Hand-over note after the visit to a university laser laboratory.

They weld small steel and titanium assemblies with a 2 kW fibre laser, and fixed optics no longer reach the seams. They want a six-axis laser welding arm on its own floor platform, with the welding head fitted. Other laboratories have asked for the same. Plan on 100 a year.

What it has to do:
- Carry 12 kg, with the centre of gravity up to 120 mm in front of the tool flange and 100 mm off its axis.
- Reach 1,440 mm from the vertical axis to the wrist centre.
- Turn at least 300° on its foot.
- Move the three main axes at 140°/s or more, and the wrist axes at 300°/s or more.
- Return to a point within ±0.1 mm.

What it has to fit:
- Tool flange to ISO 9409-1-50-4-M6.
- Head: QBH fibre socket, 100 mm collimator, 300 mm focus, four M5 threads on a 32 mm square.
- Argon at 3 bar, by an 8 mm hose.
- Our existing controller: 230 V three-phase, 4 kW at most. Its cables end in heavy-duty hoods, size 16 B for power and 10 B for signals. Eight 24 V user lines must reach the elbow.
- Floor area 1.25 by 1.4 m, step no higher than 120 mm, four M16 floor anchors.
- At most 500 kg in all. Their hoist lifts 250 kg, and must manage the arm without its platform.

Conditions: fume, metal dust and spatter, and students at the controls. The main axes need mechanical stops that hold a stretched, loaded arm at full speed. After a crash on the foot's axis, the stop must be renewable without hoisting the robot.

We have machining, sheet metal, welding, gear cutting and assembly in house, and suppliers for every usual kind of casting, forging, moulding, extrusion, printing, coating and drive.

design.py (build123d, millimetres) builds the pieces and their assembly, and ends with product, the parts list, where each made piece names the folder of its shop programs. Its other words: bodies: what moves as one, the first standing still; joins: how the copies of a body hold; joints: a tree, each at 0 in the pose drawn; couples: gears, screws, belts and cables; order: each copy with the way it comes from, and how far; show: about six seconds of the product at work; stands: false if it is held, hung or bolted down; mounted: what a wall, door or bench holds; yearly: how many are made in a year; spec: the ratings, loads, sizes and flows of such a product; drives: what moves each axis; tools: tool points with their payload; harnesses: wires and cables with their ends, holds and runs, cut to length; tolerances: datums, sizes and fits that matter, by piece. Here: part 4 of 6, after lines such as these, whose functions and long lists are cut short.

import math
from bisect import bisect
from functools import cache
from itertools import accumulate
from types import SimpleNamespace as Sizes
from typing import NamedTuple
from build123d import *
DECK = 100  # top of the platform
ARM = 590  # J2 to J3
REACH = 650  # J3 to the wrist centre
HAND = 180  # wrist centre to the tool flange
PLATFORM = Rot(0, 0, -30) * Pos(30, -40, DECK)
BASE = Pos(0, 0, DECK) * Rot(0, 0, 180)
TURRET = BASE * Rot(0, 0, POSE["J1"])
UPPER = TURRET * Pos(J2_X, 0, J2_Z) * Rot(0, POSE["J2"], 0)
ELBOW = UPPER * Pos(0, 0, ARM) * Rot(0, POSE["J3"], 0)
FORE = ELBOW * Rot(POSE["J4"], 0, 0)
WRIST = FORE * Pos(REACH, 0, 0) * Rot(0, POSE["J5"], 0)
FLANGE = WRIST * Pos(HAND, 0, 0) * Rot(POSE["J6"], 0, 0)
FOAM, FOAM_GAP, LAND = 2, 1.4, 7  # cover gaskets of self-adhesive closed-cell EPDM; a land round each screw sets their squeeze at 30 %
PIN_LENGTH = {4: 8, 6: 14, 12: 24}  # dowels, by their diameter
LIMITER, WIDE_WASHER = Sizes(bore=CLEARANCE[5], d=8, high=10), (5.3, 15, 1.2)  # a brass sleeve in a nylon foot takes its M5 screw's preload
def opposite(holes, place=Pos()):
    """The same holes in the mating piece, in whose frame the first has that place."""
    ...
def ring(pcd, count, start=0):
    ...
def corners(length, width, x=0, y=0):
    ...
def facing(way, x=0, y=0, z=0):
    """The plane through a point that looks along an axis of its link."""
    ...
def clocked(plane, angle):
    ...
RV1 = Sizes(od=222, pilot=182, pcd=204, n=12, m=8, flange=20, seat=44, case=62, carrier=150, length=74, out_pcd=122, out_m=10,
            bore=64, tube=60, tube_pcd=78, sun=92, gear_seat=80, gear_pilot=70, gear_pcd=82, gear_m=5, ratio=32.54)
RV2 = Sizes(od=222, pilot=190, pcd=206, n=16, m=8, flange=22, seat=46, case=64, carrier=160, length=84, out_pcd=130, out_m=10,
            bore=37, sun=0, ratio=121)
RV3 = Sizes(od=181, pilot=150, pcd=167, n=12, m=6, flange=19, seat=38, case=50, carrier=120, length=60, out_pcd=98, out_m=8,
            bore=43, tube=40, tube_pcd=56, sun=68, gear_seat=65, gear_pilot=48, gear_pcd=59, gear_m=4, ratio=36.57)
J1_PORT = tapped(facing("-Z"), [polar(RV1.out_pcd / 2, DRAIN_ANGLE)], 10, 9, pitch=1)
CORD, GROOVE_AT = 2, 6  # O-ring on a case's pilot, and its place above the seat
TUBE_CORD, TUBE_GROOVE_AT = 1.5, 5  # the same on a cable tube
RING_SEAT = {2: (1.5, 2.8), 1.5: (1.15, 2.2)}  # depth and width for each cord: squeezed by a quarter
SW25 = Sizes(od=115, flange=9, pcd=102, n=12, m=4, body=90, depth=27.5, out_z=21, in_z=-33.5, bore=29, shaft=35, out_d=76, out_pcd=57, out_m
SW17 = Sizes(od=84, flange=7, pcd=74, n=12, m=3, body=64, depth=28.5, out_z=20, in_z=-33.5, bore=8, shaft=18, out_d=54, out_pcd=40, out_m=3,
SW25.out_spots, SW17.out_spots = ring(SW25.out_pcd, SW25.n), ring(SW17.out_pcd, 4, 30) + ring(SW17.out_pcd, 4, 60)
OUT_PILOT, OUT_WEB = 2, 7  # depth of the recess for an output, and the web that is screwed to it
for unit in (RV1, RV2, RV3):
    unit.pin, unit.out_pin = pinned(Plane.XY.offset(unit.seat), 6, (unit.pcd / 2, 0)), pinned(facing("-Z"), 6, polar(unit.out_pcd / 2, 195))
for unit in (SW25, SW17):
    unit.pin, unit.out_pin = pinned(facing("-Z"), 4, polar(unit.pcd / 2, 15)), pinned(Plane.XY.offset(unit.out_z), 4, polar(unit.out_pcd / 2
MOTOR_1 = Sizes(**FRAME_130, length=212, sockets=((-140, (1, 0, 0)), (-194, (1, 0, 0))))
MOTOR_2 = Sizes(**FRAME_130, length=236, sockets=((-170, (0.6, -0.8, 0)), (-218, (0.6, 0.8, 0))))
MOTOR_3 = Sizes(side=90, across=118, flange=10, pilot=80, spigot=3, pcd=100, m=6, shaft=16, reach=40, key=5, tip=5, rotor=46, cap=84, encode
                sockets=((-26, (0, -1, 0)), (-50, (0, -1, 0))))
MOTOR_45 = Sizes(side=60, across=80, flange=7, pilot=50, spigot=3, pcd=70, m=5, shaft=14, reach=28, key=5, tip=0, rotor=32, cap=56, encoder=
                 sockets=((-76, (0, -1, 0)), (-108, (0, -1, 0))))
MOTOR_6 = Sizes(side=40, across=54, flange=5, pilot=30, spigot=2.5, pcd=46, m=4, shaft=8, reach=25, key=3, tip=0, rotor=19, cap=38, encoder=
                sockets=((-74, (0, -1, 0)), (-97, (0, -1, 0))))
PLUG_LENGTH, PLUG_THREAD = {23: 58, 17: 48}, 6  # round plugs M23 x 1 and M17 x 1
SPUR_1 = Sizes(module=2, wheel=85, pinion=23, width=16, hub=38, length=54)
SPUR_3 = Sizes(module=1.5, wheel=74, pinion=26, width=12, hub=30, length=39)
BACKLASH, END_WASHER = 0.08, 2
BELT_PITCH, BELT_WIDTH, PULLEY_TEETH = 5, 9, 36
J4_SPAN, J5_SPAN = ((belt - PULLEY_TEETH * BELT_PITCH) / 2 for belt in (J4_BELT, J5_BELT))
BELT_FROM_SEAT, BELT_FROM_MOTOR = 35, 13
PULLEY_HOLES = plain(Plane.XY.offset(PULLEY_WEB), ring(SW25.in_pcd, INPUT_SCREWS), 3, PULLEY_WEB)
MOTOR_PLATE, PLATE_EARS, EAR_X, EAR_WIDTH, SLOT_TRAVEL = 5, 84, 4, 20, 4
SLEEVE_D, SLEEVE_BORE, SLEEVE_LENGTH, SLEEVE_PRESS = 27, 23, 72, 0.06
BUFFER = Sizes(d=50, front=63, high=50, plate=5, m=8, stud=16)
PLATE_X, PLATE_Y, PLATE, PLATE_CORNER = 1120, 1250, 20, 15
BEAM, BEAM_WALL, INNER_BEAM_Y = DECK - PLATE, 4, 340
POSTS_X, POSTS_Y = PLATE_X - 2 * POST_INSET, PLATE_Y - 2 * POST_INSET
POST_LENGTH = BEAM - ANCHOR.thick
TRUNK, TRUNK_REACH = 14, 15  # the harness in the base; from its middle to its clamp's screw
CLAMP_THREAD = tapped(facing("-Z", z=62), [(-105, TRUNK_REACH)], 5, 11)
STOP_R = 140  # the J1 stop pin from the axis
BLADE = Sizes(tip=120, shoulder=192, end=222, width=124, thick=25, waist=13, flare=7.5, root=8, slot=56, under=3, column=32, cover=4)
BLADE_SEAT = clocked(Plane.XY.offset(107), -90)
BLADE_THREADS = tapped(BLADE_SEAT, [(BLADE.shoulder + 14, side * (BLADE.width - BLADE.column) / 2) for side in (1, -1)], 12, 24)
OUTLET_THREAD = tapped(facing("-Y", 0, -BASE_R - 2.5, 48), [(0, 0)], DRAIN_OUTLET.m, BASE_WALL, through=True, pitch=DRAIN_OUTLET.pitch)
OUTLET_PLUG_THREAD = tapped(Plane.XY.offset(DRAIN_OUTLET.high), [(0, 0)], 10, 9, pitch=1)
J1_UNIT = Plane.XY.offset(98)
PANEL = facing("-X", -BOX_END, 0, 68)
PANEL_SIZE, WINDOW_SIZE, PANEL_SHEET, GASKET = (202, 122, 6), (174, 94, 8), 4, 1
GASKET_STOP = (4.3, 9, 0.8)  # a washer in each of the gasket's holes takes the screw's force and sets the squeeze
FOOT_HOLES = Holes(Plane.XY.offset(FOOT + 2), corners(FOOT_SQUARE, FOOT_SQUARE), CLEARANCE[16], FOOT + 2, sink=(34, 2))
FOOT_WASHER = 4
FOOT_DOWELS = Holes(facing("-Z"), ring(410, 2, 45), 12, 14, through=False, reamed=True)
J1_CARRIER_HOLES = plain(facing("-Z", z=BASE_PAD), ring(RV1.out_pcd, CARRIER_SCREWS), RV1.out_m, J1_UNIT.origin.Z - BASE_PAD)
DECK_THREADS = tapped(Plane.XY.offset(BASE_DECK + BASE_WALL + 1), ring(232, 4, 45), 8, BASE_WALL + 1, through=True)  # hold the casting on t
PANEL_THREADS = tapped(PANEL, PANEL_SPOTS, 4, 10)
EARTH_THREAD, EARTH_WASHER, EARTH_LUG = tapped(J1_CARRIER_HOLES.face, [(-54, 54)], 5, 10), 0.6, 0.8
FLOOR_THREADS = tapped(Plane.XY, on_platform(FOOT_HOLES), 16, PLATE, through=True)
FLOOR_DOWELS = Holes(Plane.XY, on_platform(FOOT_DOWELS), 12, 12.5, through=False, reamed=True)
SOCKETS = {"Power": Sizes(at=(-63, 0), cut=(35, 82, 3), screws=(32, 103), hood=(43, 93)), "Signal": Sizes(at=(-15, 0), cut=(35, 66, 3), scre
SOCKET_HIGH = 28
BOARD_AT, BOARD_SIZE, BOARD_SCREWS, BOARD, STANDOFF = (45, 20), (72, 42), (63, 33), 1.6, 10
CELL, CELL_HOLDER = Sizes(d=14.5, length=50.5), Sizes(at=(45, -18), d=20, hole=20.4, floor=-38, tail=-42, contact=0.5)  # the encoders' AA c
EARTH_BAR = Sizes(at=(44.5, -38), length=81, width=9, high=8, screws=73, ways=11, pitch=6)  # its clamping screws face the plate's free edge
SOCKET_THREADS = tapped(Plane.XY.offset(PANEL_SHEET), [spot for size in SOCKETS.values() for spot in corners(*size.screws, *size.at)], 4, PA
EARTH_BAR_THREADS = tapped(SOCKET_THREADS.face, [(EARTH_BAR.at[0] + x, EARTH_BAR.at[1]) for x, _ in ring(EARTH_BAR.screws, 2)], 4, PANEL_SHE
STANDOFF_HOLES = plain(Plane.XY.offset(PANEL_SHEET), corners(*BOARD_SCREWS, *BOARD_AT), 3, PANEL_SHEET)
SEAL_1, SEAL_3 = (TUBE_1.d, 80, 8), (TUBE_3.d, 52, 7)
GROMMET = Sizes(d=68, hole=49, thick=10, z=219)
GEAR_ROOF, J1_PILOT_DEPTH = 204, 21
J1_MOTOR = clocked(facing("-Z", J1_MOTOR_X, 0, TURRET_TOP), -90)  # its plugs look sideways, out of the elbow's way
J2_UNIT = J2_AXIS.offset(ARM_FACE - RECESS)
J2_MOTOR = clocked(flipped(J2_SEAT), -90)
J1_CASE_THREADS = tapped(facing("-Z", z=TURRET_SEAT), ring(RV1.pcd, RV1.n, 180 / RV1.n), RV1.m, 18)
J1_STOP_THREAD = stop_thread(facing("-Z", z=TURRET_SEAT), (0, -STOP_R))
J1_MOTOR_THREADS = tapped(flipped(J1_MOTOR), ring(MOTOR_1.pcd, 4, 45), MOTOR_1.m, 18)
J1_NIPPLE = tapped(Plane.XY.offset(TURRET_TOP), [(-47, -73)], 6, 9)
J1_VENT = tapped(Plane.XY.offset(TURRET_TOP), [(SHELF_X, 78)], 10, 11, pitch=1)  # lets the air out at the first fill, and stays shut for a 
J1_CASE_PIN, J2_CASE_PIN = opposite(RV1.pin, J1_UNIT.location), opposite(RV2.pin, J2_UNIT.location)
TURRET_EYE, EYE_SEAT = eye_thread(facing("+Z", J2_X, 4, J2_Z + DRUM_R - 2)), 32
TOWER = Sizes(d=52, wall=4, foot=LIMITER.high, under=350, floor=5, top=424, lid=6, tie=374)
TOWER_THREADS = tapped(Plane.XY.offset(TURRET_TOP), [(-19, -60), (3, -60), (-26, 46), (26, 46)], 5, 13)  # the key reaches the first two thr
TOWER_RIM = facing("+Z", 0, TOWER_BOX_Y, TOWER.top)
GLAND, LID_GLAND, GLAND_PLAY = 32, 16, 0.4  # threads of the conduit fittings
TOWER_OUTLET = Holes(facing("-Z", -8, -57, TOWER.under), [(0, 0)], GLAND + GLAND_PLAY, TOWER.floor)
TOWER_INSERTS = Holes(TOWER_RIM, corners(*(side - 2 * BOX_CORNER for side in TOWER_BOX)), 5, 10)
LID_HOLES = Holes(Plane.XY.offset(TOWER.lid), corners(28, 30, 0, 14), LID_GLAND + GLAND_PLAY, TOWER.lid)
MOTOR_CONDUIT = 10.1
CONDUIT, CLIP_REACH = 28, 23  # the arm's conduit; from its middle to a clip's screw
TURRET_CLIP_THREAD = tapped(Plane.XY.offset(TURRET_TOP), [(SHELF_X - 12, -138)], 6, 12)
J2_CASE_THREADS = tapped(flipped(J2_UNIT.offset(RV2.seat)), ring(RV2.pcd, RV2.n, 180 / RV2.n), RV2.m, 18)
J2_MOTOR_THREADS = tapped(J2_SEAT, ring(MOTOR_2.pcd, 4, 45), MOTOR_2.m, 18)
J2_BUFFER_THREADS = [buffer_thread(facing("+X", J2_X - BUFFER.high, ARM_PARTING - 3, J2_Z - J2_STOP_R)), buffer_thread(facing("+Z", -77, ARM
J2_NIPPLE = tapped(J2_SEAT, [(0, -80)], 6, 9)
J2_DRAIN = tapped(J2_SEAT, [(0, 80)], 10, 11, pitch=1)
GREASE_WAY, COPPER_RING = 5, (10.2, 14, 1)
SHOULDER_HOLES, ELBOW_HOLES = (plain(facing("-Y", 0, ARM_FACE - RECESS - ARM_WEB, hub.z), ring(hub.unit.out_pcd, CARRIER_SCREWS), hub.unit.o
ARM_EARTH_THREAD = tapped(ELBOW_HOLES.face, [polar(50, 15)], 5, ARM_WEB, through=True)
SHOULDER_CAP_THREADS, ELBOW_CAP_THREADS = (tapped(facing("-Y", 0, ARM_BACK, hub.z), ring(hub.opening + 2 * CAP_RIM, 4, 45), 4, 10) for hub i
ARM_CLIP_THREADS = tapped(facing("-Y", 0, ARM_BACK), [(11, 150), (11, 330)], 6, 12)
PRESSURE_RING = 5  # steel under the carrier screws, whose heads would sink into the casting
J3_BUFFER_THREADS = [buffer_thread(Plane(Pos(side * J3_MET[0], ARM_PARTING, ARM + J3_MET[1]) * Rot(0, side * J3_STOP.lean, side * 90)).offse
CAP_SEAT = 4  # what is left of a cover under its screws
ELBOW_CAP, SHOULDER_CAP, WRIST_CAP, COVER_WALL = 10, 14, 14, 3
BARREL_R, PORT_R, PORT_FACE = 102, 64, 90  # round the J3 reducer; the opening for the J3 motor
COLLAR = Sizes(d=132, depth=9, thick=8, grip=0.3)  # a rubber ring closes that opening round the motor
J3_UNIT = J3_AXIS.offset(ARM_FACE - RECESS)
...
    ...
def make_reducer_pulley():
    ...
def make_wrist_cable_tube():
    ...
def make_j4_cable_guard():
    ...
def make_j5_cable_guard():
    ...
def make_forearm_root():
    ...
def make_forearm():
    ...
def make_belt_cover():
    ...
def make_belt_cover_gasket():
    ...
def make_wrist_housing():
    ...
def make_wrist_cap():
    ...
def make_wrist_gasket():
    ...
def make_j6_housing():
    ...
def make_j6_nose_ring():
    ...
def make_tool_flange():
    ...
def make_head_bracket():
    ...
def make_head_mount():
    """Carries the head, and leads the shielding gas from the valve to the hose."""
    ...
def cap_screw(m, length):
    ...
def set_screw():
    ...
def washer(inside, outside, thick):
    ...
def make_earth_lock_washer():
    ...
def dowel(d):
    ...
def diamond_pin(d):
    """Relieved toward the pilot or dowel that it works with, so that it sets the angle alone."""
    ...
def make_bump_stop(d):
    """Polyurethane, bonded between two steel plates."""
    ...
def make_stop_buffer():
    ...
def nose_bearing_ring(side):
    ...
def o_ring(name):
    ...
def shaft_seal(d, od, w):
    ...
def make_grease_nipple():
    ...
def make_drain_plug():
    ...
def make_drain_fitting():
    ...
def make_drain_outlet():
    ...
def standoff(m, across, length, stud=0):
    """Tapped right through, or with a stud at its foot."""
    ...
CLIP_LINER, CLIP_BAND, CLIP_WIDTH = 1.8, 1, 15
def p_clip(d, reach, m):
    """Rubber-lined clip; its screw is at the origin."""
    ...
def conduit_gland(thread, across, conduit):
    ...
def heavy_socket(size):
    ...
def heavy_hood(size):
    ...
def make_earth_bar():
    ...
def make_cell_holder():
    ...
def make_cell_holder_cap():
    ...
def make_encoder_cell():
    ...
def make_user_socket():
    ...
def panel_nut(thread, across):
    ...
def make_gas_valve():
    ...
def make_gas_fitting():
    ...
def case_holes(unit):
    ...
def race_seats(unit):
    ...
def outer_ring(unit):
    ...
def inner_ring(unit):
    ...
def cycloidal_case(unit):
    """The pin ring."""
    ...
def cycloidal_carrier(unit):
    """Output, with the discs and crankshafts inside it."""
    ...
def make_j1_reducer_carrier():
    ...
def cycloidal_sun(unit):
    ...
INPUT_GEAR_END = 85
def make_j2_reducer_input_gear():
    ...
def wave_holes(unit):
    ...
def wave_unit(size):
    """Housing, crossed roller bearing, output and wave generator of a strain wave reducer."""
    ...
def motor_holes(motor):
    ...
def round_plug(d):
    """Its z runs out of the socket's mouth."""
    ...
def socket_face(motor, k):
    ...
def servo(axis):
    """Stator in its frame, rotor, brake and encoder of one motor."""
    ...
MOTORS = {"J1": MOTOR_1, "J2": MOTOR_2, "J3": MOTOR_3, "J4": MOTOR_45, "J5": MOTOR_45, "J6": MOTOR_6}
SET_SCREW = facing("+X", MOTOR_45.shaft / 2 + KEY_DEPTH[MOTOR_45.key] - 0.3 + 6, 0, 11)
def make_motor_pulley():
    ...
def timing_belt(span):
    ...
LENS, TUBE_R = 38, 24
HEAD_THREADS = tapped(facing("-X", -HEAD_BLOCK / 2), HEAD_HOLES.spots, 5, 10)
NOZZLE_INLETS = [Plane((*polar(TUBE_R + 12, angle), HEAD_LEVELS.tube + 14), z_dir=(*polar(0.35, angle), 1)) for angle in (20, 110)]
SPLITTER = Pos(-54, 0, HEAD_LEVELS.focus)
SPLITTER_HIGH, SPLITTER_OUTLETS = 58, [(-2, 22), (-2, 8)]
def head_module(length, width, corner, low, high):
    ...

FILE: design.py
def beam_way(d=LENS):
    Cylinder(d / 2, -2 * HEAD_LEVELS.tip, mode=Mode.SUBTRACT)


def make_head_body():
    at = HEAD_LEVELS
    with BuildPart() as block:
        head_module(HEAD_BLOCK, 62, 4, at.block, at.collimator)
        extrude(profile([(x, z, -14) for x, z in corners(HEAD_BLOCK + 2, 84, 2, at.block + 48)], Plane.XZ), amount=37, both=True)  # mirror covers
        beam_way(LENS - 4)
        drill(HEAD_THREADS, opposite(HEAD_PINS, Pos(-BEAM_X, 0, 0) * MOUNT_AT))
    return block.part


def make_head_collimator():
    at = HEAD_LEVELS
    with BuildPart() as tube:
        head_module(58, 58, 12, at.collimator, at.socket)
        head_module(64, 62, 12, at.socket - 16, at.socket)
        beam_way()
    return tube.part


def make_head_fibre_socket():
    low, top = HEAD_LEVELS.socket, HEAD_LEVELS.top
    return turned([(8, low), (28, low), (28, low + 18, -2), (23, low + 18), (23, low + 26), (27, low + 26, -1), (27, low + 42, -1), (22, low + 42), (22, low + 50), (29, low + 50, -2), (29, top - 6, -2),
                   (16, top - 6), (16, top, -1), (0, top), (0, top - 4), (8, top - 4)])  # QBH, with its dust cap


def make_head_water_fitting():
    with BuildPart() as elbow:
        spin([(0, 0), (5, 0), (5, 8), (0, 8)], facing("+X"))
        spin([(0, -7), (6, -7, 3), (6, 22), (4, 22), (4, 62), (6.5, 62), (6.5, 78), (0, 78)], facing("+Z", 8))
    return elbow.part


def make_head_focus_module():
    at = HEAD_LEVELS
    with BuildPart() as module:
        head_module(62, 60, 8, at.drawer, at.block)
        head_module(76, 68, 14, at.drawer, at.block - 24)
        beam_way()
    return module.part


def make_head_glass_drawer():
    at = HEAD_LEVELS
    with BuildPart() as drawer:
        head_module(66, 64, 8, at.focus, at.drawer)
        extrude(panel(facing("+Y", 0, 30, at.drawer - 20), 46, 16, 3), amount=9)
        beam_way()
    return drawer.part


def make_head_lens():
    with BuildPart() as lens:
        with BuildSketch(Plane.XZ):
            with BuildLine():
                Polyline((0, 7), (0, 0), (LENS / 2, 0), (LENS / 2, 4))
                TangentArc((0, 7), (LENS / 2, 4), tangent=(1, 0))
            make_face()
        revolve(axis=Axis.Z)
    return lens.part


def make_head_nozzle_plate():
    at = HEAD_LEVELS
    with BuildPart() as plate:
        extrude(panel(Plane.XY.offset(at.plate), 92, 76, 10, 4), amount=at.focus - at.plate)
        for way, x, y in (("+X", 50, -12), ("-X", -42, -30)):  # centring screws
            spin([(0, 0), (3, 0), (3, 16), (7, 16, -1), (7, 26, -1), (0, 26)], facing(way, x, y, (at.plate + at.focus) / 2))
        beam_way(LENS - 8)
    return plate.part


def make_head_gas_splitter():
    with BuildPart() as block:
        extrude(panel(Plane.XY, 28, 60, 4), amount=SPLITTER_HIGH - 14)
        Cylinder(6.5, SPLITTER_HIGH, align=UP)
        with Locations(*SPLITTER_OUTLETS):
            Cylinder(5, 14, align=DOWN)
            Cylinder(2, 28, mode=Mode.SUBTRACT)
        extrude(panel(Plane.XY.offset(10), 14, 52, 5), amount=10, mode=Mode.SUBTRACT)
        with Locations((0, 0, SPLITTER_HIGH)):
            Hole(3, SPLITTER_HIGH - 15)
    return block.part


def make_head_nozzle_tube():
    at = HEAD_LEVELS
    with BuildPart() as tube:
        spin([(0, at.plate), (TUBE_R + 6, at.plate), (TUBE_R + 6, at.plate - 30, -2), (TUBE_R, at.plate - 30), (TUBE_R, at.tube + 6), (TUBE_R + 9, at.tube), (TUBE_R + 9, at.tube - 14, -4), (0, at.tube - 14)])
        for inlet in NOZZLE_INLETS:
            spin([(0, 0), (5, 0), (5, -20), (0, -20)], inlet)
            spin([(0, 0), (2, 0), (2, -22), (0, -22)], inlet, Mode.SUBTRACT)
        spin([(0, at.tube - 3), (TUBE_R + 6, at.tube - 3), (TUBE_R + 6, at.tube - 8), (0, at.tube - 8)], mode=Mode.SUBTRACT)  # gas ring
        beam_way()
    return tube.part


def make_head_nozzle():
    top, tip = HEAD_LEVELS.tube - 14, HEAD_LEVELS.tip
    return turned([(LENS / 2, top), (TUBE_R + 2, top), (TUBE_R + 2, top - 14), (8, tip), (4, tip), (LENS / 2 + 3, top - 14)])


# ---------------------------------------------------------------- Where things sit


def on(link, plane):
    return link * plane.location


def seats(link, holes, lift=0):
    return [link * seat for seat in holes.seats(lift)]


def behind(link, holes):
    """Seats for screws that go into through holes from their far side."""
    return [link * holes.face.location * Pos(x, y, -holes.depth) * OVER for x, y in holes.spots]


def pin_seats(link, holes):
    """Seats for diamond pins, with their relief toward the middle of the face."""
    return [place * Rot(0, 0, math.degrees(math.atan2(y, x)) - 90) for place, (x, y) in zip(seats(link, holes), holes.spots)]


OVER = Rot(180, 0, 0)
UNIT_AT = {"J1": on(TURRET, J1_UNIT), "J2": on(TURRET, J2_UNIT), "J3": on(ELBOW, J3_UNIT), "J4": on(ELBOW, J4_UNIT), "J5": on(FORE, J5_UNIT), "J6": on(WRIST, J6_UNIT)}
OUTPUT_AT = {"J1": on(BASE, J1_UNIT), "J2": on(UPPER, J3_UNIT), "J3": on(UPPER * Pos(0, 0, ARM), J3_UNIT), "J4": on(FORE, J4_UNIT), "J5": on(WRIST * Pos(-REACH, 0, 0), J5_UNIT),
             "J6": on(FLANGE * Pos(-HAND, 0, 0), J6_UNIT)}
HALF_TOOTH = Rot(0, 0, 180 / PULLEY_TEETH)
MOTOR_AT = {"J1": on(TURRET, J1_MOTOR), "J2": on(TURRET, J2_MOTOR), "J3": on(ELBOW, J3_MOTOR), "J4": on(ELBOW, J4_MOTOR), "J5": on(FORE, clocked(J5_MOTOR, 180)), "J6": on(WRIST, J6_MOTOR)}
MOTOR_RING_AT = {axis: MOTOR_AT[axis] * Pos(0, 0, RING_SEAT[MOTORS[axis].cord][0] / 2) for axis in ("J1", "J2", "J3")}
INPUT_AT = {"J1": UNIT_AT["J1"] * Rot(0, 0, 180), "J3": UNIT_AT["J3"] * Rot(0, 0, J3_MOTOR_ANGLE), "J4": UNIT_AT["J4"] * HALF_TOOTH, "J5": UNIT_AT["J5"] * HALF_TOOTH, "J6": UNIT_AT["J6"] * Rot(0, 0, -90)}
GEAR_AT = {axis: INPUT_AT[axis] * Pos(0, 0, unit.gear_seat) for axis, unit in (("J1", RV1), ("J3", RV3))}
ROTOR_AT = MOTOR_AT | {"J1": MOTOR_AT["J1"] * Rot(0, 0, -90)}
PINION_AT = {axis: ROTOR_AT[axis] * Pos(0, 0, MOTORS[axis].spigot + 1 + stage.length) * OVER for axis, stage in (("J1", SPUR_1), ("J3", SPUR_3))}
PLUG_AT = {axis: [on(MOTOR_AT[axis], socket_face(MOTORS[axis], k)) for k in range(2)] for axis in ("J1", "J2")}
PLATE_AT = {"J4": on(ELBOW, clocked(J4_MOTOR, -90)), "J5": on(FORE, J5_MOTOR)}
BELTED = list(PLATE_AT)
BLOCK_AT = [on(ELBOW, LUGS) * Pos(0, y) for _, y in LUG_THREADS.spots]
EAR_AT = [seats(place, BLOCK_THREAD, MOTOR_PLATE)[0] for place in BLOCK_AT] + seats(FORE, J5_PLATE_THREADS, MOTOR_PLATE)
PULLEY_AT = {axis: INPUT_AT[axis] * Pos(0, 0, SW25.in_z) * OVER for axis in BELTED}
ON_BELT = Pos(0, 0, BELT_FROM_MOTOR)
ROOT_AT = OUTPUT_AT["J4"] * Pos(0, 0, SW25.out_z)
NOSE_RING_AT = UNIT_AT["J6"] * Pos(0, 0, SW17.flange)
PANEL_AT = on(BASE, PANEL.offset(GASKET_STOP[2]))
SOCKET_AT = {name: PANEL_AT * Pos(*size.at, PANEL_SHEET) for name, size in SOCKETS.items()}
HOLDER_AT = PANEL_AT * Pos(*CELL_HOLDER.at, PANEL_SHEET)
EARTH_BAR_AT = PANEL_AT * Pos(*EARTH_BAR.at) * OVER
BOARD_PLACE = PANEL_AT * Pos(*BOARD_AT, -STANDOFF) * OVER
LID_AT, OUTLET_AT = on(TURRET, TOWER_RIM), seats(TURRET, TOWER_OUTLET)[0]
LID_GLAND_AT = seats(LID_AT, LID_HOLES)
CLIP_AT = seats(TURRET, TURRET_CLIP_THREAD) + seats(UPPER, ARM_CLIP_THREADS)
CLAMP_AT = seats(BASE, CLAMP_THREAD)[0] * Rot(0, 0, -90)
STOP_AT = seats(TURRET, J1_STOP_THREAD) + seats(ELBOW, J3_STOP_THREAD)
BLADE_AT = on(BASE, BLADE_SEAT)
STOP_PAD_AT = [BLADE_AT * Pos(STOP_R, side * BLADE.waist / 2, BLADE.thick / 2) * Rot(0, 0, side * BLADE.flare) * Rot(-90 * side, 0, 0) for side in (1, -1)]
BUMP_AT = [on(TURRET, J2_BUFFER_THREADS[1].face)] + [on(UPPER, thread.face) for thread in J3_BUFFER_THREADS]
FRONT_BUMP_AT = on(TURRET, J2_BUFFER_THREADS[0].face)
EARTH_AT = seats(BASE, EARTH_THREAD) + seats(UPPER, ARM_EARTH_THREAD, PRESSURE_RING) + seats(FORE, FOREARM_EARTH_THREAD) + seats(WRIST, WRIST_EARTH_THREAD)
DRAIN_FITTING_AT, DRAIN_OUTLET_AT = seats(OUTPUT_AT["J1"], J1_PORT)[0], seats(BASE, OUTLET_THREAD)[0]
DRAIN_AT = seats(TURRET, J1_VENT) + seats(TURRET, J2_DRAIN) + seats(ELBOW, J3_DRAIN) + seats(DRAIN_OUTLET_AT, OUTLET_PLUG_THREAD)
GUARD_AT = {"J4": ROOT_AT * Pos(0, 0, OUT_WEB - SLEEVE_LENGTH) * OVER, "J5": on(FORE, GUARD_SEAT)}
LIMITER_AT = {"Tower": seats(TURRET, TOWER_THREADS), "Guard": seats(FORE, GUARD_THREADS)}
ELBOW_CAP_AT = on(UPPER, ELBOW_CAP_THREADS.face)
USER_SOCKET_AT = [on(ELBOW, USER_PAD) * Pos(*spot, USER_BOX[2]) for spot in USER_SOCKETS]
TOOL = on(FLANGE, TOOL_FACE)
MOUNTED = FLANGE * MOUNT_AT
HEAD = FLANGE * Pos(BEAM_X, 0, 0)

# Socket cap screws: name, the body that they move with, thread, length, places.
# All but the earth screws go in with medium thread lock, as do stop pins and buffers, and the drain's fittings with thread sealant; only the hatches' screws say so in their names
SCREWS = {
    "Foot bolt": ("base", 16, 45, seats(BASE, FOOT_HOLES, FOOT_WASHER)),
    "Blanking screw": ("base", 8, 10, seats(BASE, DECK_THREADS)),
    "Stop blade screw": ("base", 12, 50, seats(BASE, BLADE_THREADS, BLADE.thick + BLADE.cover)),
    "J1 carrier screw": ("base", 10, 35, seats(BASE, J1_CARRIER_HOLES)),
    "J1 tube screw": ("base", 4, 12, seats(OUTPUT_AT["J1"], tube_holes(RV1))),
    "Earth screw": ("base", 5, 10, seats(BASE, EARTH_THREAD, EARTH_WASHER + EARTH_LUG)),
    "Harness clamp screw": ("base", 5, 10, seats(BASE, CLAMP_THREAD, 2 * CLIP_BAND)),
    "Connector plate screw": ("base", 4, 12, seats(BASE, PANEL_THREADS, GASKET_STOP[2] + PANEL_SHEET)),
    "Socket screw": ("base", 4, 8, seats(PANEL_AT, SOCKET_THREADS, 4)),
    "Standoff screw": ("base", 3, 8, seats(PANEL_AT, STANDOFF_HOLES)),
    "Earth bar screw": ("base", 4, 12, [EARTH_BAR_AT * Pos(*spot, EARTH_BAR.high) for spot in ring(EARTH_BAR.screws, 2)]),
    "Board screw": ("base", 3, 6, [BOARD_PLACE * Pos(*spot, BOARD) for spot in corners(*BOARD_SCREWS)]),
    "J1 gear screw": ("J1 input", 5, 25, seats(GEAR_AT["J1"], gear_holes(SPUR_1, RV1))),
    "J1 pinion screw": ("J1 rotor", 8, 25, [PINION_AT["J1"] * OVER * Pos(0, 0, END_WASHER)]),
    "J1 case screw": ("turret", 8, 40, seats(UNIT_AT["J1"], case_holes(RV1))),
    "J1 motor screw": ("turret", 8, 30, seats(MOTOR_AT["J1"], motor_holes(MOTOR_1))),
    "Turret clip screw": ("turret", 6, 12, seats(TURRET, TURRET_CLIP_THREAD, 2 * CLIP_BAND)),
    "Tower screw": ("turret", 5, 20, seats(TURRET, TOWER_THREADS, LIMITER.high + WIDE_WASHER[2])),
    "Tower lid screw": ("turret", 4, 12, seats(TURRET, TOWER_INSERTS, CAP_SEAT)),
    "J2 case screw": ("turret", 8, 40, seats(UNIT_AT["J2"], case_holes(RV2))),
    "J2 motor screw": ("turret", 8, 30, seats(MOTOR_AT["J2"], motor_holes(MOTOR_2))),
    "J2 input screw": ("J2 rotor", 8, 45, [MOTOR_AT["J2"] * Pos(0, 0, INPUT_GEAR_END)]),
    "J2 carrier screw": ("upper arm", 10, 35, seats(UPPER, SHOULDER_HOLES, PRESSURE_RING)),
    "Shoulder cap screw": ("upper arm", 4, 12, seats(UPPER, SHOULDER_CAP_THREADS, CAP_SEAT)),
    "Elbow cap screw": ("upper arm", 4, 12, seats(UPPER, ELBOW_CAP_THREADS, CAP_SEAT)),
    "Arm clip screw": ("upper arm", 6, 12, seats(UPPER, ARM_CLIP_THREADS, 2 * CLIP_BAND)),
    "Arm earth screw": ("upper arm", 5, 16, seats(UPPER, ARM_EARTH_THREAD, PRESSURE_RING + EARTH_WASHER + EARTH_LUG)),
    "J3 carrier screw": ("upper arm", 8, 35, seats(UPPER, ELBOW_HOLES, PRESSURE_RING)),
    "J3 tube screw": ("upper arm", 4, 12, seats(OUTPUT_AT["J3"], tube_holes(RV3))),
    "J3 gear screw": ("J3 input", 4, 20, seats(GEAR_AT["J3"], gear_holes(SPUR_3, RV3))),
    "J3 pinion screw": ("J3 rotor", 5, 16, [PINION_AT["J3"] * OVER * Pos(0, 0, END_WASHER)]),
    "J3 case screw": ("elbow", 6, 30, seats(UNIT_AT["J3"], case_holes(RV3))),
    "J3 motor screw": ("elbow", 6, 20, seats(MOTOR_AT["J3"], motor_holes(MOTOR_3))),
    "J4 case screw": ("elbow", 4, 16, seats(UNIT_AT["J4"], wave_holes(SW25))),
    "J4 motor screw": ("elbow", 5, 12, seats(MOTOR_AT["J4"], motor_holes(MOTOR_45))),
    "J4 plate screw": ("elbow", 5, 16, [place * Pos(0, 0, 1) for place in EAR_AT[:2]]),
    "Plate block screw": ("elbow", 5, 25, seats(ELBOW, LUG_THREADS, BLOCK[2])),
    "Front hatch screw, thread lock": ("elbow", 4, 12, seats(ELBOW, FRONT_HATCH_THREADS, CAP_SEAT)),
    "Rear hatch screw, thread lock": ("elbow", 4, 12, seats(ELBOW, REAR_HATCH_THREADS, CAP_SEAT)),
    "User box screw": ("elbow", 4, 12, seats(ELBOW, USER_BOX_THREADS, CAP_SEAT)),
    "J4 pulley screw": ("J4 input", 3, 10, seats(PULLEY_AT["J4"], PULLEY_HOLES)),
    "J4 output screw": ("forearm", 4, 16, behind(ROOT_AT, ROOT_HOLES)),
    "Forearm screw": ("forearm", 5, 20, behind(FORE, FOREARM_HOLES)),

    "J5 case screw": ("forearm", 4, 16, seats(UNIT_AT["J5"], wave_holes(SW25))),
    "J5 motor screw": ("forearm", 5, 12, seats(MOTOR_AT["J5"], motor_holes(MOTOR_45))),
    "J5 plate screw": ("forearm", 5, 16, [place * Pos(0, 0, 1) for place in EAR_AT[2:]]),
    "Guard screw": ("forearm", 5, 20, seats(FORE, GUARD_THREADS, LIMITER.high + WIDE_WASHER[2])),
    "Forearm earth screw": ("forearm", 5, 10, seats(FORE, FOREARM_EARTH_THREAD, EARTH_WASHER + EARTH_LUG)),
    "Belt cover screw": ("forearm", 4, 40, seats(FORE, COVER_THREADS, COVER_TOP - CHEEK_OUT - 5)),
    "J5 pulley screw": ("J5 input", 3, 10, seats(PULLEY_AT["J5"], PULLEY_HOLES)),
    "J5 output screw": ("wrist", 4, 16, behind(WRIST, WRIST_HOLES)),
    "Wrist earth screw": ("wrist", 5, 10, seats(WRIST, WRIST_EARTH_THREAD, EARTH_WASHER + EARTH_LUG)),
    "Wrist cap screw": ("wrist", 4, 12, seats(WRIST, WRIST_CAP_THREADS, CAP_SEAT)),
    "J6 housing screw": ("wrist", 4, 25, seats(UNIT_AT["J6"], J6_HOUSING_HOLES)),
    "J6 motor screw": ("wrist", 4, 10, seats(MOTOR_AT["J6"], motor_holes(MOTOR_6))),
    "J6 case screw": ("wrist", 3, 30, seats(NOSE_RING_AT, NOSE_RING_HOLES)),
    "Tool flange screw": ("flange", 3, 14, seats(TOOL, FLANGE_HOLES)),
    "Head bracket screw": ("flange", 6, 25, seats(TOOL, BRACKET_HOLES)),
    "Head mount screw": ("flange", 5, 16, behind(MOUNTED, MOUNT_HOLES)),
    "Head screw": ("flange", 5, 40, seats(MOUNTED, HEAD_HOLES)),
}

# Locating pins: the joint, the piece, the copy that it is pressed into, its place
# A cycloidal carrier takes its pin while its back is bare for the anvil. A strain wave output is shut in behind, so its pin stands in the link, and the head slips into the output
PINS = {
    "foot": ("Foot dowel", "Floor plate-1", seats(PLATFORM, FLOOR_DOWELS)[0]),
    "foot angle": ("Foot diamond pin", "Floor plate-1", pin_seats(BASE, opposite(FOOT_DOWELS))[1]),
    "tool": ("Diamond pin", "Tool flange-1", *pin_seats(TOOL, FLANGE_DOWEL)),
    "J1 case": ("Diamond pin", "Turret-1", *pin_seats(TURRET, J1_CASE_PIN)),
    "J1 output": ("Diamond pin", "J1 reducer carrier-1", *pin_seats(OUTPUT_AT["J1"], RV1.out_pin)),
    "J2 case": ("Diamond pin", "Turret-1", *pin_seats(TURRET, J2_CASE_PIN)),
    "J2 output": ("Diamond pin", "J2 reducer carrier-1", *pin_seats(OUTPUT_AT["J2"], RV2.out_pin)),
    "J3 case": ("Diamond pin", "Elbow housing-1", *pin_seats(ELBOW, J3_CASE_PIN)),
    "J3 output": ("Diamond pin", "J3 reducer carrier-1", *pin_seats(OUTPUT_AT["J3"], RV3.out_pin)),
    "J4 case": ("Small diamond pin", "Elbow housing-1", *pin_seats(ELBOW, J4_CASE_PIN)),
    "J4 output": ("Small diamond pin", "Forearm root-1", *pin_seats(ROOT_AT, J4_OUTPUT_PIN)),
    "forearm": ("Small diamond pin", "Forearm root-1", *pin_seats(ROOT_AT, ROOT_PIN)),
    "J5 case": ("Small diamond pin", "Forearm-1", *pin_seats(FORE, J5_CASE_PIN)),
    "J5 output": ("Small diamond pin", "Wrist housing-1", *pin_seats(WRIST, J5_OUTPUT_PIN)),
    "J6 housing": ("Small diamond pin", "Wrist housing-1", *pin_seats(WRIST, WRIST_PIN)),
    "J6 case": ("Small diamond pin", "J6 housing-1", *pin_seats(UNIT_AT["J6"], J6_CASE_PIN)),
    "J6 output": ("Small diamond pin", "Tool flange-1", *pin_seats(TOOL, J6_OUTPUT_PIN)),
    "mount": ("Head dowel", "Head bracket-1", seats(TOOL, MOUNT_PINS)[0]),
    "mount angle": ("Small diamond pin", "Head bracket-1", pin_seats(TOOL, MOUNT_PINS)[1]),
    "head": ("Head dowel", "Head mount-1", seats(MOUNTED, HEAD_PINS)[0]),
    "head angle": ("Small diamond pin", "Head mount-1", pin_seats(MOUNTED, HEAD_PINS)[1]),
}
PIN_PIECES = [piece for piece, *_ in PINS.values()]
PIN_COPY = {joint: f"{piece}-{PIN_PIECES[:k].count(piece) + 1}" for k, (joint, piece) in enumerate(zip(PINS, PIN_PIECES))}


def pins(name, shape, sunk=0):
    return [place * Pos(0, 0, -sunk) * shape for piece, _, place in PINS.values() if piece == name]


def screws(name):
    _, m, length, places = SCREWS[name]
    return [place * cap_screw(m, length) for place in places]


if __name__ == "__main__":
    foot, anchor_plate, beam, cross_beam, rail = make_platform_foot(), make_anchor_plate(), make_platform_beam(), make_platform_cross_beam(), make_platform_rail()
    motor_plate, reducer_pulley, wrist_cable_tube = make_motor_plate(), make_reducer_pulley(), make_wrist_cable_tube()
    plate_block, stop_pin, water_fitting, lens = make_motor_plate_block(), make_stop_pin(), make_head_water_fitting(), make_head_lens()
    limiter, stop_buffer = washer(LIMITER.bore, LIMITER.d, LIMITER.high), make_stop_buffer()
    frame = PLATFORM * Pos(0, 0, -PLATE - BEAM / 2)
    assembly = Compound(children=[
        PLATFORM * make_floor_plate(),  # Floor plate-1
        *[PLATFORM * Pos(*spot, -PLATE - POST_LENGTH / 2) * foot for spot in corners(POSTS_X, POSTS_Y)],  # Platform foot
        *[PLATFORM * Pos(*spot, -DECK) * anchor_plate for spot in corners(POSTS_X, POSTS_Y)],  # Anchor plate
        *[frame * Pos(0, y / 2) * Rot(0, 90, 0) * beam for y in (POSTS_Y, -POSTS_Y)],  # Platform beam
        *[frame * Pos(0, y / 2) * Rot(0, 90, 0) * cross_beam for y in (INNER_BEAM_Y, -INNER_BEAM_Y)],  # Platform cross beam
        *[frame * Pos(x / 2, 0) * Rot(90, 0, 0) * rail for x in (POSTS_X, -POSTS_X)],  # Platform rail
        BASE * make_base(),  # Base-1
        *pins("Foot dowel", dowel(12), PIN_LENGTH[12] / 2),  # Foot dowel
        *pins("Foot diamond pin", diamond_pin(12)),  # Foot diamond pin
        *[place * washer(17, 30, FOOT_WASHER) for place in seats(BASE, FOOT_HOLES)],  # Foot washer
        *[place * make_earth_lock_washer() for place in EARTH_AT],  # Earth lock washer
        on(BASE, PANEL) * make_connector_gasket(),  # Connector gasket-1
        *[place * washer(*GASKET_STOP) for place in seats(BASE, PANEL_THREADS)],  # Spacer washer
        PANEL_AT * make_connector_plate(),  # Connector plate-1
        SOCKET_AT["Power"] * heavy_socket(SOCKETS["Power"]),  # Power socket-1
        SOCKET_AT["Signal"] * heavy_socket(SOCKETS["Signal"]),  # Signal socket-1
        SOCKET_AT["Power"] * Pos(0, 0, SOCKET_HIGH) * heavy_hood(SOCKETS["Power"]),  # Power plug-1
        SOCKET_AT["Signal"] * Pos(0, 0, SOCKET_HIGH) * heavy_hood(SOCKETS["Signal"]),  # Signal plug-1
        EARTH_BAR_AT * make_earth_bar(),  # Earth bar-1
        HOLDER_AT * make_cell_holder(),  # Cell holder-1
        HOLDER_AT * make_cell_holder_cap(),  # Cell holder cap-1
        HOLDER_AT * Pos(0, 0, CELL_HOLDER.floor + CELL.length) * washer(0, CELL_HOLDER.d, CELL_HOLDER.contact),  # Cell holder contact-1
        HOLDER_AT * Pos(0, 0, -PANEL_SHEET) * panel_nut(CELL_HOLDER.d, 24),  # Cell holder nut-1
        HOLDER_AT * Pos(0, 0, CELL_HOLDER.floor) * make_encoder_cell(),  # Encoder cell-1
        *[place * standoff(3, 5.5, STANDOFF) for place in behind(PANEL_AT, STANDOFF_HOLES)],  # Board standoff
        BOARD_PLACE * make_battery_board(),  # Battery board-1
        UNIT_AT["J1"] * cycloidal_case(RV1),  # J1 reducer case-1
        OUTPUT_AT["J1"] * make_j1_reducer_carrier(),  # J1 reducer carrier-1
        *[UNIT_AT["J1"] * Pos(0, 0, z) * outer_ring(RV1) for z in race_seats(RV1)],  # J1 main bearing outer ring
        *[OUTPUT_AT["J1"] * Pos(0, 0, z) * inner_ring(RV1) for z in race_seats(RV1)],  # J1 main bearing inner ring
        INPUT_AT["J1"] * cycloidal_sun(RV1),  # J1 reducer input-1
        UNIT_AT["J1"] * Pos(0, 0, RV1.seat + GROOVE_AT) * o_ring("J1 O-ring"),  # J1 O-ring-1
        OUTPUT_AT["J1"] * make_j1_cable_tube(),  # J1 cable tube-1
        OUTPUT_AT["J1"] * Pos(0, 0, TUBE_GROOVE_AT) * o_ring("J1 tube O-ring"),  # J1 tube O-ring-1
        GEAR_AT["J1"] * make_j1_centre_gear(),  # J1 centre gear-1
        PINION_AT["J1"] * make_j1_pinion(),  # J1 pinion-1
        PINION_AT["J1"] * OVER * make_j1_pinion_washer(),  # J1 pinion washer-1
        TURRET * make_turret(),  # Turret-1
        TURRET * Pos(0, 0, GEAR_ROOF + SEAL_1[2] + 1) * OVER * shaft_seal(*SEAL_1),  # J1 lip seal-1
        TURRET * Pos(0, 0, GROMMET.z) * make_j1_grommet(),  # J1 grommet-1
        TURRET * make_cable_tower(),  # Cable tower-1
        *[place * limiter for place in LIMITER_AT["Tower"]],  # Tower sleeve
        *[place * Pos(0, 0, LIMITER.high) * washer(*WIDE_WASHER) for place in LIMITER_AT["Tower"]],  # Tower washer
        *[place * washer(4, TOWER_INSERTS.d, -8) for place in seats(TURRET, TOWER_INSERTS)],  # Tower insert
        LID_AT * make_tower_gasket(),  # Tower gasket-1
        LID_AT * make_tower_lid(),  # Tower lid-1
        *[place * conduit_gland(LID_GLAND, 20, MOTOR_CONDUIT) for place in LID_GLAND_AT],  # Lid gland
        *[place * Pos(0, 0, FOAM_GAP - TOWER.lid) * panel_nut(LID_GLAND, 19) for place in LID_GLAND_AT],  # Lid gland nut
        OUTLET_AT * Pos(0, 0, -TOWER.floor) * panel_nut(GLAND, 35),  # Conduit gland nut-1
        *[place * p_clip(CONDUIT, CLIP_REACH, 6) for place in CLIP_AT],  # Conduit clip
        CLAMP_AT * p_clip(TRUNK, TRUNK_REACH, 5),  # Harness clamp-1
        *[place * stop_pin for place in STOP_AT],  # Stop pin
        BLADE_AT * make_stop_blade(),  # Stop blade-1
        BLADE_AT * Pos(0, 0, BLADE.thick) * make_stop_cover(),  # Stop cover-1
        *[place * stop_buffer for place in STOP_PAD_AT],  # Stop buffer
        *[place * make_bump_stop(BUFFER.d) for place in BUMP_AT],  # Bump stop
        FRONT_BUMP_AT * make_bump_stop(BUFFER.front),  # Front bump stop-1
        *[place * make_grease_nipple() for place in seats(TURRET, J1_NIPPLE) + seats(TURRET, J2_NIPPLE) + seats(ELBOW, J3_NIPPLE)],  # Grease nipple
        DRAIN_FITTING_AT * make_drain_fitting(),  # Drain fitting-1
        DRAIN_OUTLET_AT * make_drain_outlet(),  # Drain outlet-1
        *[place * washer(*COPPER_RING) for place in DRAIN_AT],  # Drain ring
        *[place * Pos(0, 0, COPPER_RING[2]) * make_drain_plug() for place in DRAIN_AT],  # Drain plug
        UNIT_AT["J2"] * cycloidal_case(RV2),  # J2 reducer case-1
        OUTPUT_AT["J2"] * cycloidal_carrier(RV2),  # J2 reducer carrier-1
        *[UNIT_AT["J2"] * Pos(0, 0, z) * outer_ring(RV2) for z in race_seats(RV2)],  # J2 main bearing outer ring
        *[OUTPUT_AT["J2"] * Pos(0, 0, z) * inner_ring(RV2) for z in race_seats(RV2)],  # J2 main bearing inner ring
        MOTOR_AT["J2"] * make_j2_reducer_input_gear(),  # J2 reducer input-1
        UNIT_AT["J2"] * Pos(0, 0, RV2.seat + GROOVE_AT) * o_ring("J2 O-ring"),  # J2 O-ring-1
        UPPER * make_upper_arm(),  # Upper arm-1
        on(UPPER, SHOULDER_HOLES.face) * make_j2_pressure_ring(),  # J2 pressure ring-1
        on(UPPER, ELBOW_HOLES.face) * make_j3_pressure_ring(),  # J3 pressure ring-1
        on(UPPER, SHOULDER_CAP_THREADS.face) * make_shoulder_gasket(),  # Shoulder gasket-1
        on(UPPER, SHOULDER_CAP_THREADS.face) * make_shoulder_cap(),  # Shoulder cap-1
        ELBOW_CAP_AT * make_elbow_cap(),  # Elbow cap-1
        *[place * conduit_gland(GLAND, 41, CONDUIT) for place in (ELBOW_CAP_AT * Pos(0, 0, ELBOW_CAP), OUTLET_AT)],  # Conduit gland
        UNIT_AT["J3"] * cycloidal_case(RV3),  # J3 reducer case-1
        OUTPUT_AT["J3"] * cycloidal_carrier(RV3),  # J3 reducer carrier-1
        *[UNIT_AT["J3"] * Pos(0, 0, z) * outer_ring(RV3) for z in race_seats(RV3)],  # J3 main bearing outer ring
        *[OUTPUT_AT["J3"] * Pos(0, 0, z) * inner_ring(RV3) for z in race_seats(RV3)],  # J3 main bearing inner ring
        INPUT_AT["J3"] * cycloidal_sun(RV3),  # J3 reducer input-1
        UNIT_AT["J3"] * Pos(0, 0, RV3.seat + GROOVE_AT) * o_ring("J3 O-ring"),  # J3 O-ring-1
        OUTPUT_AT["J3"] * make_j3_cable_tube(),  # J3 cable tube-1
        OUTPUT_AT["J3"] * Pos(0, 0, TUBE_GROOVE_AT) * o_ring("J3 tube O-ring"),  # J3 tube O-ring-1
        GEAR_AT["J3"] * make_j3_centre_gear(),  # J3 centre gear-1
        PINION_AT["J3"] * make_j3_pinion(),  # J3 pinion-1
        PINION_AT["J3"] * OVER * make_j3_pinion_washer(),  # J3 pinion washer-1
        ELBOW * make_elbow_housing(),  # Elbow housing-1
        on(ELBOW, facing("-Y", 0, J3_ROOF + SEAL_3[2] + 1)) * shaft_seal(*SEAL_3),  # J3 lip seal-1
        on(ELBOW, J3_MOTOR_AXIS.offset(PORT_FACE - COLLAR.depth)) * make_j3_motor_collar(),  # J3 motor collar-1
        on(ELBOW, REAR_SEAT) * make_hatch_gasket(),  # Hatch gasket-1
        on(ELBOW, SEAM.offset(-FOAM_GAP / 2)) * make_seam_gasket(),  # Seam gasket-1
        ELBOW * make_front_hatch(),  # Front hatch-1
        ELBOW * make_rear_hatch(),  # Rear hatch-1
        on(ELBOW, USER_PAD) * make_user_box_gasket(),  # User box gasket-1
        on(ELBOW, USER_PAD) * make_user_box(),  # User box-1
        *[place * make_user_socket() for place in USER_SOCKET_AT],  # User socket
        *[place * Pos(0, 0, -COVER_WALL) * panel_nut(16, 19) for place in USER_SOCKET_AT],  # User socket nut
        UNIT_AT["J4"] * wave_unit(25).housing,  # J4 reducer housing-1
        UNIT_AT["J4"] * wave_unit(25).bearing,  # J4 crossed roller bearing-1
        OUTPUT_AT["J4"] * wave_unit(25).output,  # J4 reducer output-1
        INPUT_AT["J4"] * wave_unit(25).shaft,  # J4 reducer input-1
        UNIT_AT["J5"] * wave_unit(25).housing,  # J5 reducer housing-1
        UNIT_AT["J5"] * wave_unit(25).bearing,  # J5 crossed roller bearing-1
        OUTPUT_AT["J5"] * wave_unit(25).output,  # J5 reducer output-1
        INPUT_AT["J5"] * wave_unit(25).shaft,  # J5 reducer input-1
        UNIT_AT["J6"] * wave_unit(17).housing,  # J6 reducer housing-1
        UNIT_AT["J6"] * wave_unit(17).bearing,  # J6 crossed roller bearing-1
        OUTPUT_AT["J6"] * wave_unit(17).output,  # J6 reducer output-1
        INPUT_AT["J6"] * wave_unit(17).shaft,  # J6 reducer input-1
        *[PLATE_AT[axis] * motor_plate for axis in BELTED],  # Motor plate
        *[place * washer(5.3, 10, 1) for place in EAR_AT],  # Plate washer
        *[place * plate_block for place in BLOCK_AT],  # Motor plate block
        *[MOTOR_AT[axis] * ON_BELT * make_motor_pulley() for axis in BELTED],  # Motor pulley
        *[on(MOTOR_AT[axis] * ON_BELT, SET_SCREW) * set_screw() for axis in BELTED],  # Pulley set screw
        *[PULLEY_AT[axis] * reducer_pulley for axis in BELTED],  # Reducer pulley
        *[OUTPUT_AT[axis] * Pos(0, 0, SW25.out_z + OUT_WEB) * wrist_cable_tube for axis in BELTED],  # Wrist cable tube
        GUARD_AT["J4"] * make_j4_cable_guard(),  # J4 cable guard-1
        GUARD_AT["J5"] * make_j5_cable_guard(),  # J5 cable guard-1
        *[place * limiter for place in LIMITER_AT["Guard"]],  # Guard sleeve
        *[place * Pos(0, 0, LIMITER.high) * washer(*WIDE_WASHER) for place in LIMITER_AT["Guard"]],  # Guard washer
        PLATE_AT["J4"] * ON_BELT * timing_belt(J4_SPAN),  # J4 belt-1
        PLATE_AT["J5"] * ON_BELT * timing_belt(J5_SPAN),  # J5 belt-1
        ROOT_AT * make_forearm_root(),  # Forearm root-1
        ROOT_AT * Pos(0, 0, JOURNAL_Z) * nose_bearing_ring(1),  # J4 support bearing outer ring-1
        ROOT_AT * Pos(0, 0, JOURNAL_Z) * nose_bearing_ring(-1),  # J4 support bearing inner ring-1
        FORE * make_forearm(),  # Forearm-1
        seats(FORE, CHEEK_POST_THREAD)[0] * standoff(4, 7, 40, 8),  # Cable post-1
        on(FORE, CHEEK) * make_belt_cover_gasket(),  # Belt cover gasket-1
        FORE * make_belt_cover(),  # Belt cover-1
        WRIST * make_wrist_housing(),  # Wrist housing-1
        on(WRIST, WRIST_PORT.face.offset(-2)) * set_screw(),  # Wrist port screw-1
        on(WRIST, WRIST_CAP_THREADS.face) * make_wrist_gasket(),  # Wrist gasket-1
        on(WRIST, WRIST_CAP_THREADS.face) * make_wrist_cap(),  # Wrist cap-1
        UNIT_AT["J6"] * make_j6_housing(),  # J6 housing-1
        NOSE_RING_AT * make_j6_nose_ring(),  # J6 nose ring-1
        TOOL * make_tool_flange(),  # Tool flange-1
        *[MOTOR_RING_AT[axis] * o_ring("Base motor O-ring") for axis in ("J1", "J2")],  # Base motor O-ring
        MOTOR_RING_AT["J3"] * o_ring("J3 motor O-ring"),  # J3 motor O-ring-1
        MOTOR_AT["J1"] * servo("J1").stator,  # J1 motor stator-1
        ROTOR_AT["J1"] * servo("J1").rotor,  # J1 motor rotor-1
        MOTOR_AT["J1"] * servo("J1").brake,  # J1 motor brake-1
        MOTOR_AT["J1"] * servo("J1").encoder,  # J1 motor encoder-1
        MOTOR_AT["J2"] * servo("J2").stator,  # J2 motor stator-1
        MOTOR_AT["J2"] * servo("J2").rotor,  # J2 motor rotor-1
        MOTOR_AT["J2"] * servo("J2").brake,  # J2 motor brake-1
        MOTOR_AT["J2"] * servo("J2").encoder,  # J2 motor encoder-1
        MOTOR_AT["J3"] * servo("J3").stator,  # J3 motor stator-1
        MOTOR_AT["J3"] * servo("J3").rotor,  # J3 motor rotor-1
        MOTOR_AT["J3"] * servo("J3").brake,  # J3 motor brake-1
        MOTOR_AT["J3"] * servo("J3").encoder,  # J3 motor encoder-1
        MOTOR_AT["J4"] * servo("J4").stator,  # J4 motor stator-1
        MOTOR_AT["J4"] * servo("J4").rotor,  # J4 motor rotor-1
        MOTOR_AT["J4"] * servo("J4").brake,  # J4 motor brake-1
        MOTOR_AT["J4"] * servo("J4").encoder,  # J4 motor encoder-1
        MOTOR_AT["J5"] * servo("J5").stator,  # J5 motor stator-1
        MOTOR_AT["J5"] * servo("J5").rotor,  # J5 motor rotor-1
        MOTOR_AT["J5"] * servo("J5").brake,  # J5 motor brake-1
        MOTOR_AT["J5"] * servo("J5").encoder,  # J5 motor encoder-1
        MOTOR_AT["J6"] * servo("J6").stator,  # J6 motor stator-1
        MOTOR_AT["J6"] * servo("J6").rotor,  # J6 motor rotor-1
        MOTOR_AT["J6"] * servo("J6").brake,  # J6 motor brake-1
        MOTOR_AT["J6"] * servo("J6").encoder,  # J6 motor encoder-1
        *[places[0] * round_plug(23) for places in PLUG_AT.values()],  # Motor power plug
        *[places[1] * round_plug(17) for places in PLUG_AT.values()],  # Motor encoder plug
        *pins("Diamond pin", diamond_pin(6)),  # Diamond pin
        *pins("Small diamond pin", diamond_pin(4)),  # Small diamond pin
        *pins("Head dowel", dowel(4), PIN_LENGTH[4] / 2),  # Head dowel
        TOOL * make_head_bracket(),  # Head bracket-1
        MOUNTED * make_head_mount(),  # Head mount-1
        on(MOUNTED, GAS_PORTS[0].face) * Rot(0, 0, -90) * make_gas_valve(),  # Gas valve-1
        on(MOUNTED, GAS_PORTS[1].face) * make_gas_fitting(),  # Gas fitting-1
        HEAD * make_head_body(),  # Head body-1
        HEAD * make_head_collimator(),  # Head collimator-1
        HEAD * make_head_fibre_socket(),  # Head fibre socket-1
        *[HEAD * Pos(32, y, HEAD_LEVELS.socket - 8) * water_fitting for y in (9, -9)],  # Head water fitting
        HEAD * make_head_focus_module(),  # Head focus module-1
        HEAD * make_head_glass_drawer(),  # Head glass drawer-1
        *[HEAD * Pos(0, 0, z) * lens for z in (HEAD_LEVELS.socket - 90, HEAD_LEVELS.tip - STAND_OFF + FOCAL_LENGTH)],  # Head lens
        HEAD * Pos(0, 0, HEAD_LEVELS.drawer - 21) * washer(0, LENS, 2),  # Head cover glass-1
        HEAD * make_head_nozzle_plate(),  # Head nozzle plate-1

        HEAD * SPLITTER * make_head_gas_splitter(),  # Head gas splitter-1
        HEAD * make_head_nozzle_tube(),  # Head nozzle tube-1
        HEAD * make_head_nozzle(),  # Head nozzle-1
        *screws("Foot bolt"),  # Foot bolt
        *screws("Blanking screw"),  # Blanking screw
        *screws("Stop blade screw"),  # Stop blade screw
        *screws("J1 carrier screw"),  # J1 carrier screw
        *screws("J1 tube screw"),  # J1 tube screw
        *screws("Earth screw"),  # Earth screw
        *screws("Harness clamp screw"),  # Harness clamp screw
        *screws("Connector plate screw"),  # Connector plate screw
        *screws("Socket screw"),  # Socket screw
        *screws("Standoff screw"),  # Standoff screw
        *screws("Earth bar screw"),  # Earth bar screw
        *screws("Board screw"),  # Board screw
        *screws("J1 gear screw"),  # J1 gear screw
        *screws("J1 pinion screw"),  # J1 pinion screw
        *screws("J1 case screw"),  # J1 case screw
        *screws("J1 motor screw"),  # J1 motor screw
        *screws("Turret clip screw"),  # Turret clip screw
        *screws("Tower screw"),  # Tower screw
        *screws("Tower lid screw"),  # Tower lid screw
        *screws("J2 case screw"),  # J2 case screw
        *screws("J2 motor screw"),  # J2 motor screw
        *screws("J2 input screw"),  # J2 input screw
        *screws("J2 carrier screw"),  # J2 carrier screw
        *screws("Shoulder cap screw"),  # Shoulder cap screw
        *screws("Elbow cap screw"),  # Elbow cap screw
        *screws("Arm clip screw"),  # Arm clip screw
        *screws("Arm earth screw"),  # Arm earth screw
        *screws("J3 carrier screw"),  # J3 carrier screw
        *screws("J3 tube screw"),  # J3 tube screw
        *screws("J3 gear screw"),  # J3 gear screw
        *screws("J3 pinion screw"),  # J3 pinion screw
        *screws("J3 case screw"),  # J3 case screw
        *screws("J3 motor screw"),  # J3 motor screw
        *screws("J4 case screw"),  # J4 case screw
        *screws("J4 motor screw"),  # J4 motor screw
        *screws("J4 plate screw"),  # J4 plate screw
        *screws("Plate block screw"),  # Plate block screw
        *screws("Front hatch screw, thread lock"),  # Front hatch screw, thread lock
        *screws("Rear hatch screw, thread lock"),  # Rear hatch screw, thread lock
        *screws("User box screw"),  # User box screw
        *screws("J4 pulley screw"),  # J4 pulley screw
        *screws("J4 output screw"),  # J4 output screw
        *screws("Forearm screw"),  # Forearm screw
        *screws("J5 case screw"),  # J5 case screw
        *screws("J5 motor screw"),  # J5 motor screw
        *screws("J5 plate screw"),  # J5 plate screw
        *screws("Guard screw"),  # Guard screw
        *screws("Forearm earth screw"),  # Forearm earth screw
        *screws("Belt cover screw"),  # Belt cover screw
        *screws("J5 pulley screw"),  # J5 pulley screw
        *screws("J5 output screw"),  # J5 output screw
        *screws("Wrist earth screw"),  # Wrist earth screw
        *screws("Wrist cap screw"),  # Wrist cap screw
        *screws("J6 housing screw"),  # J6 housing screw
        *screws("J6 motor screw"),  # J6 motor screw
        *screws("J6 case screw"),  # J6 case screw
        *screws("Tool flange screw"),  # Tool flange screw
        *screws("Head bracket screw"),  # Head bracket screw
        *screws("Head mount screw"),  # Head mount screw
        *screws("Head screw"),  # Head screw
    ])

# ---------------------------------------------------------------- The product


def point(place, *at):
    return [round(v, 3) for v in (place * Pos(*at)).position]


def way(place, *along):
    return [round(v, 6) for v in (place * Pos(*along)).position - place.position]


def listed(*patterns):
    """The tapped holes of a piece."""
    return [{"male": False, "d": holes.d, "pitch": holes.pitch, "from": point(seat, 0, 0, 0), "to": point(seat, 0, 0, -holes.depth)} for holes in patterns for seat in holes.seats()]


def stud(d, pitch, length, place=Pos()):
    return [{"male": True, "d": d, "pitch": pitch, "from": point(place, 0, 0, 0), "to": point(place, 0, 0, -length)}]


def socket_thread(motor, k):
    return stud(motor.plugs[k], 1, PLUG_THREAD + 1, socket_face(motor, k).location)


def copies(name, count=0):
    return [f"{name}-{k + 1}" for k in range(count or len(SCREWS[name][3]))]


def ones(*names):
    return [f"{name}-1" for name in names]


def bought(name, material, finish, grams, threads=None):
    return {"bought": name, "material": material, "finish": finish, "grams": grams, **({"threads": threads} if threads else {})}


YELLOW, BLACK, SLATE = "#f0cd14 paint", "#17171a paint", "#474a55 paint"
CAST, BAR, MILD, GEAR_STEEL = "aluminium A356", "aluminium 6061-T6", "mild steel S235", "case-hardening steel 16MnCr5"  # the foundry ages A356 to T6
MADE = {  # material, finish, tapped holes
    "Floor plate": (MILD, SLATE, FLOOR_THREADS),
    "Platform foot": (MILD, BLACK),
    "Anchor plate": (MILD, BLACK),
    "Platform beam": (MILD, BLACK),
    "Platform cross beam": (MILD, BLACK),
    "Platform rail": (MILD, BLACK),
    "Base": ("ductile iron", BLACK, DECK_THREADS, BLADE_THREADS, OUTLET_THREAD, PANEL_THREADS, EARTH_THREAD, CLAMP_THREAD),
    "Connector gasket": ("rubber NBR", "black rubber"),
    "Connector plate": (MILD, "zinc steel", SOCKET_THREADS, EARTH_BAR_THREADS),
    "Battery board": ("FR4", "green plastic"),
    "J1 cable tube": ("steel C45", "grey steel"),
    "J1 centre gear": (GEAR_STEEL, "bright steel"),
    "J1 pinion": (GEAR_STEEL, "bright steel"),
    "J1 pinion washer": ("steel C45", "blackened steel"),
    "Turret": (CAST, YELLOW, J1_CASE_THREADS, J1_STOP_THREAD, J1_MOTOR_THREADS, J1_NIPPLE, J1_VENT, TOWER_THREADS, TURRET_CLIP_THREAD, TURRET_EYE,
               J2_CASE_THREADS, *J2_BUFFER_THREADS, J2_MOTOR_THREADS, J2_NIPPLE, J2_DRAIN),
    "J1 grommet": ("foam", "black rubber"),
    "Cable tower": ("PA12", "black plastic"),
    "Tower lid": ("PA12", "black plastic"),
    **{f"{name} gasket": ("foam", "black rubber") for name in ("Tower", "Shoulder", "Hatch", "Seam", "User box", "Belt cover", "Wrist")},
    "Stop pin": ("alloy steel 42CrMo4", "blackened steel"),
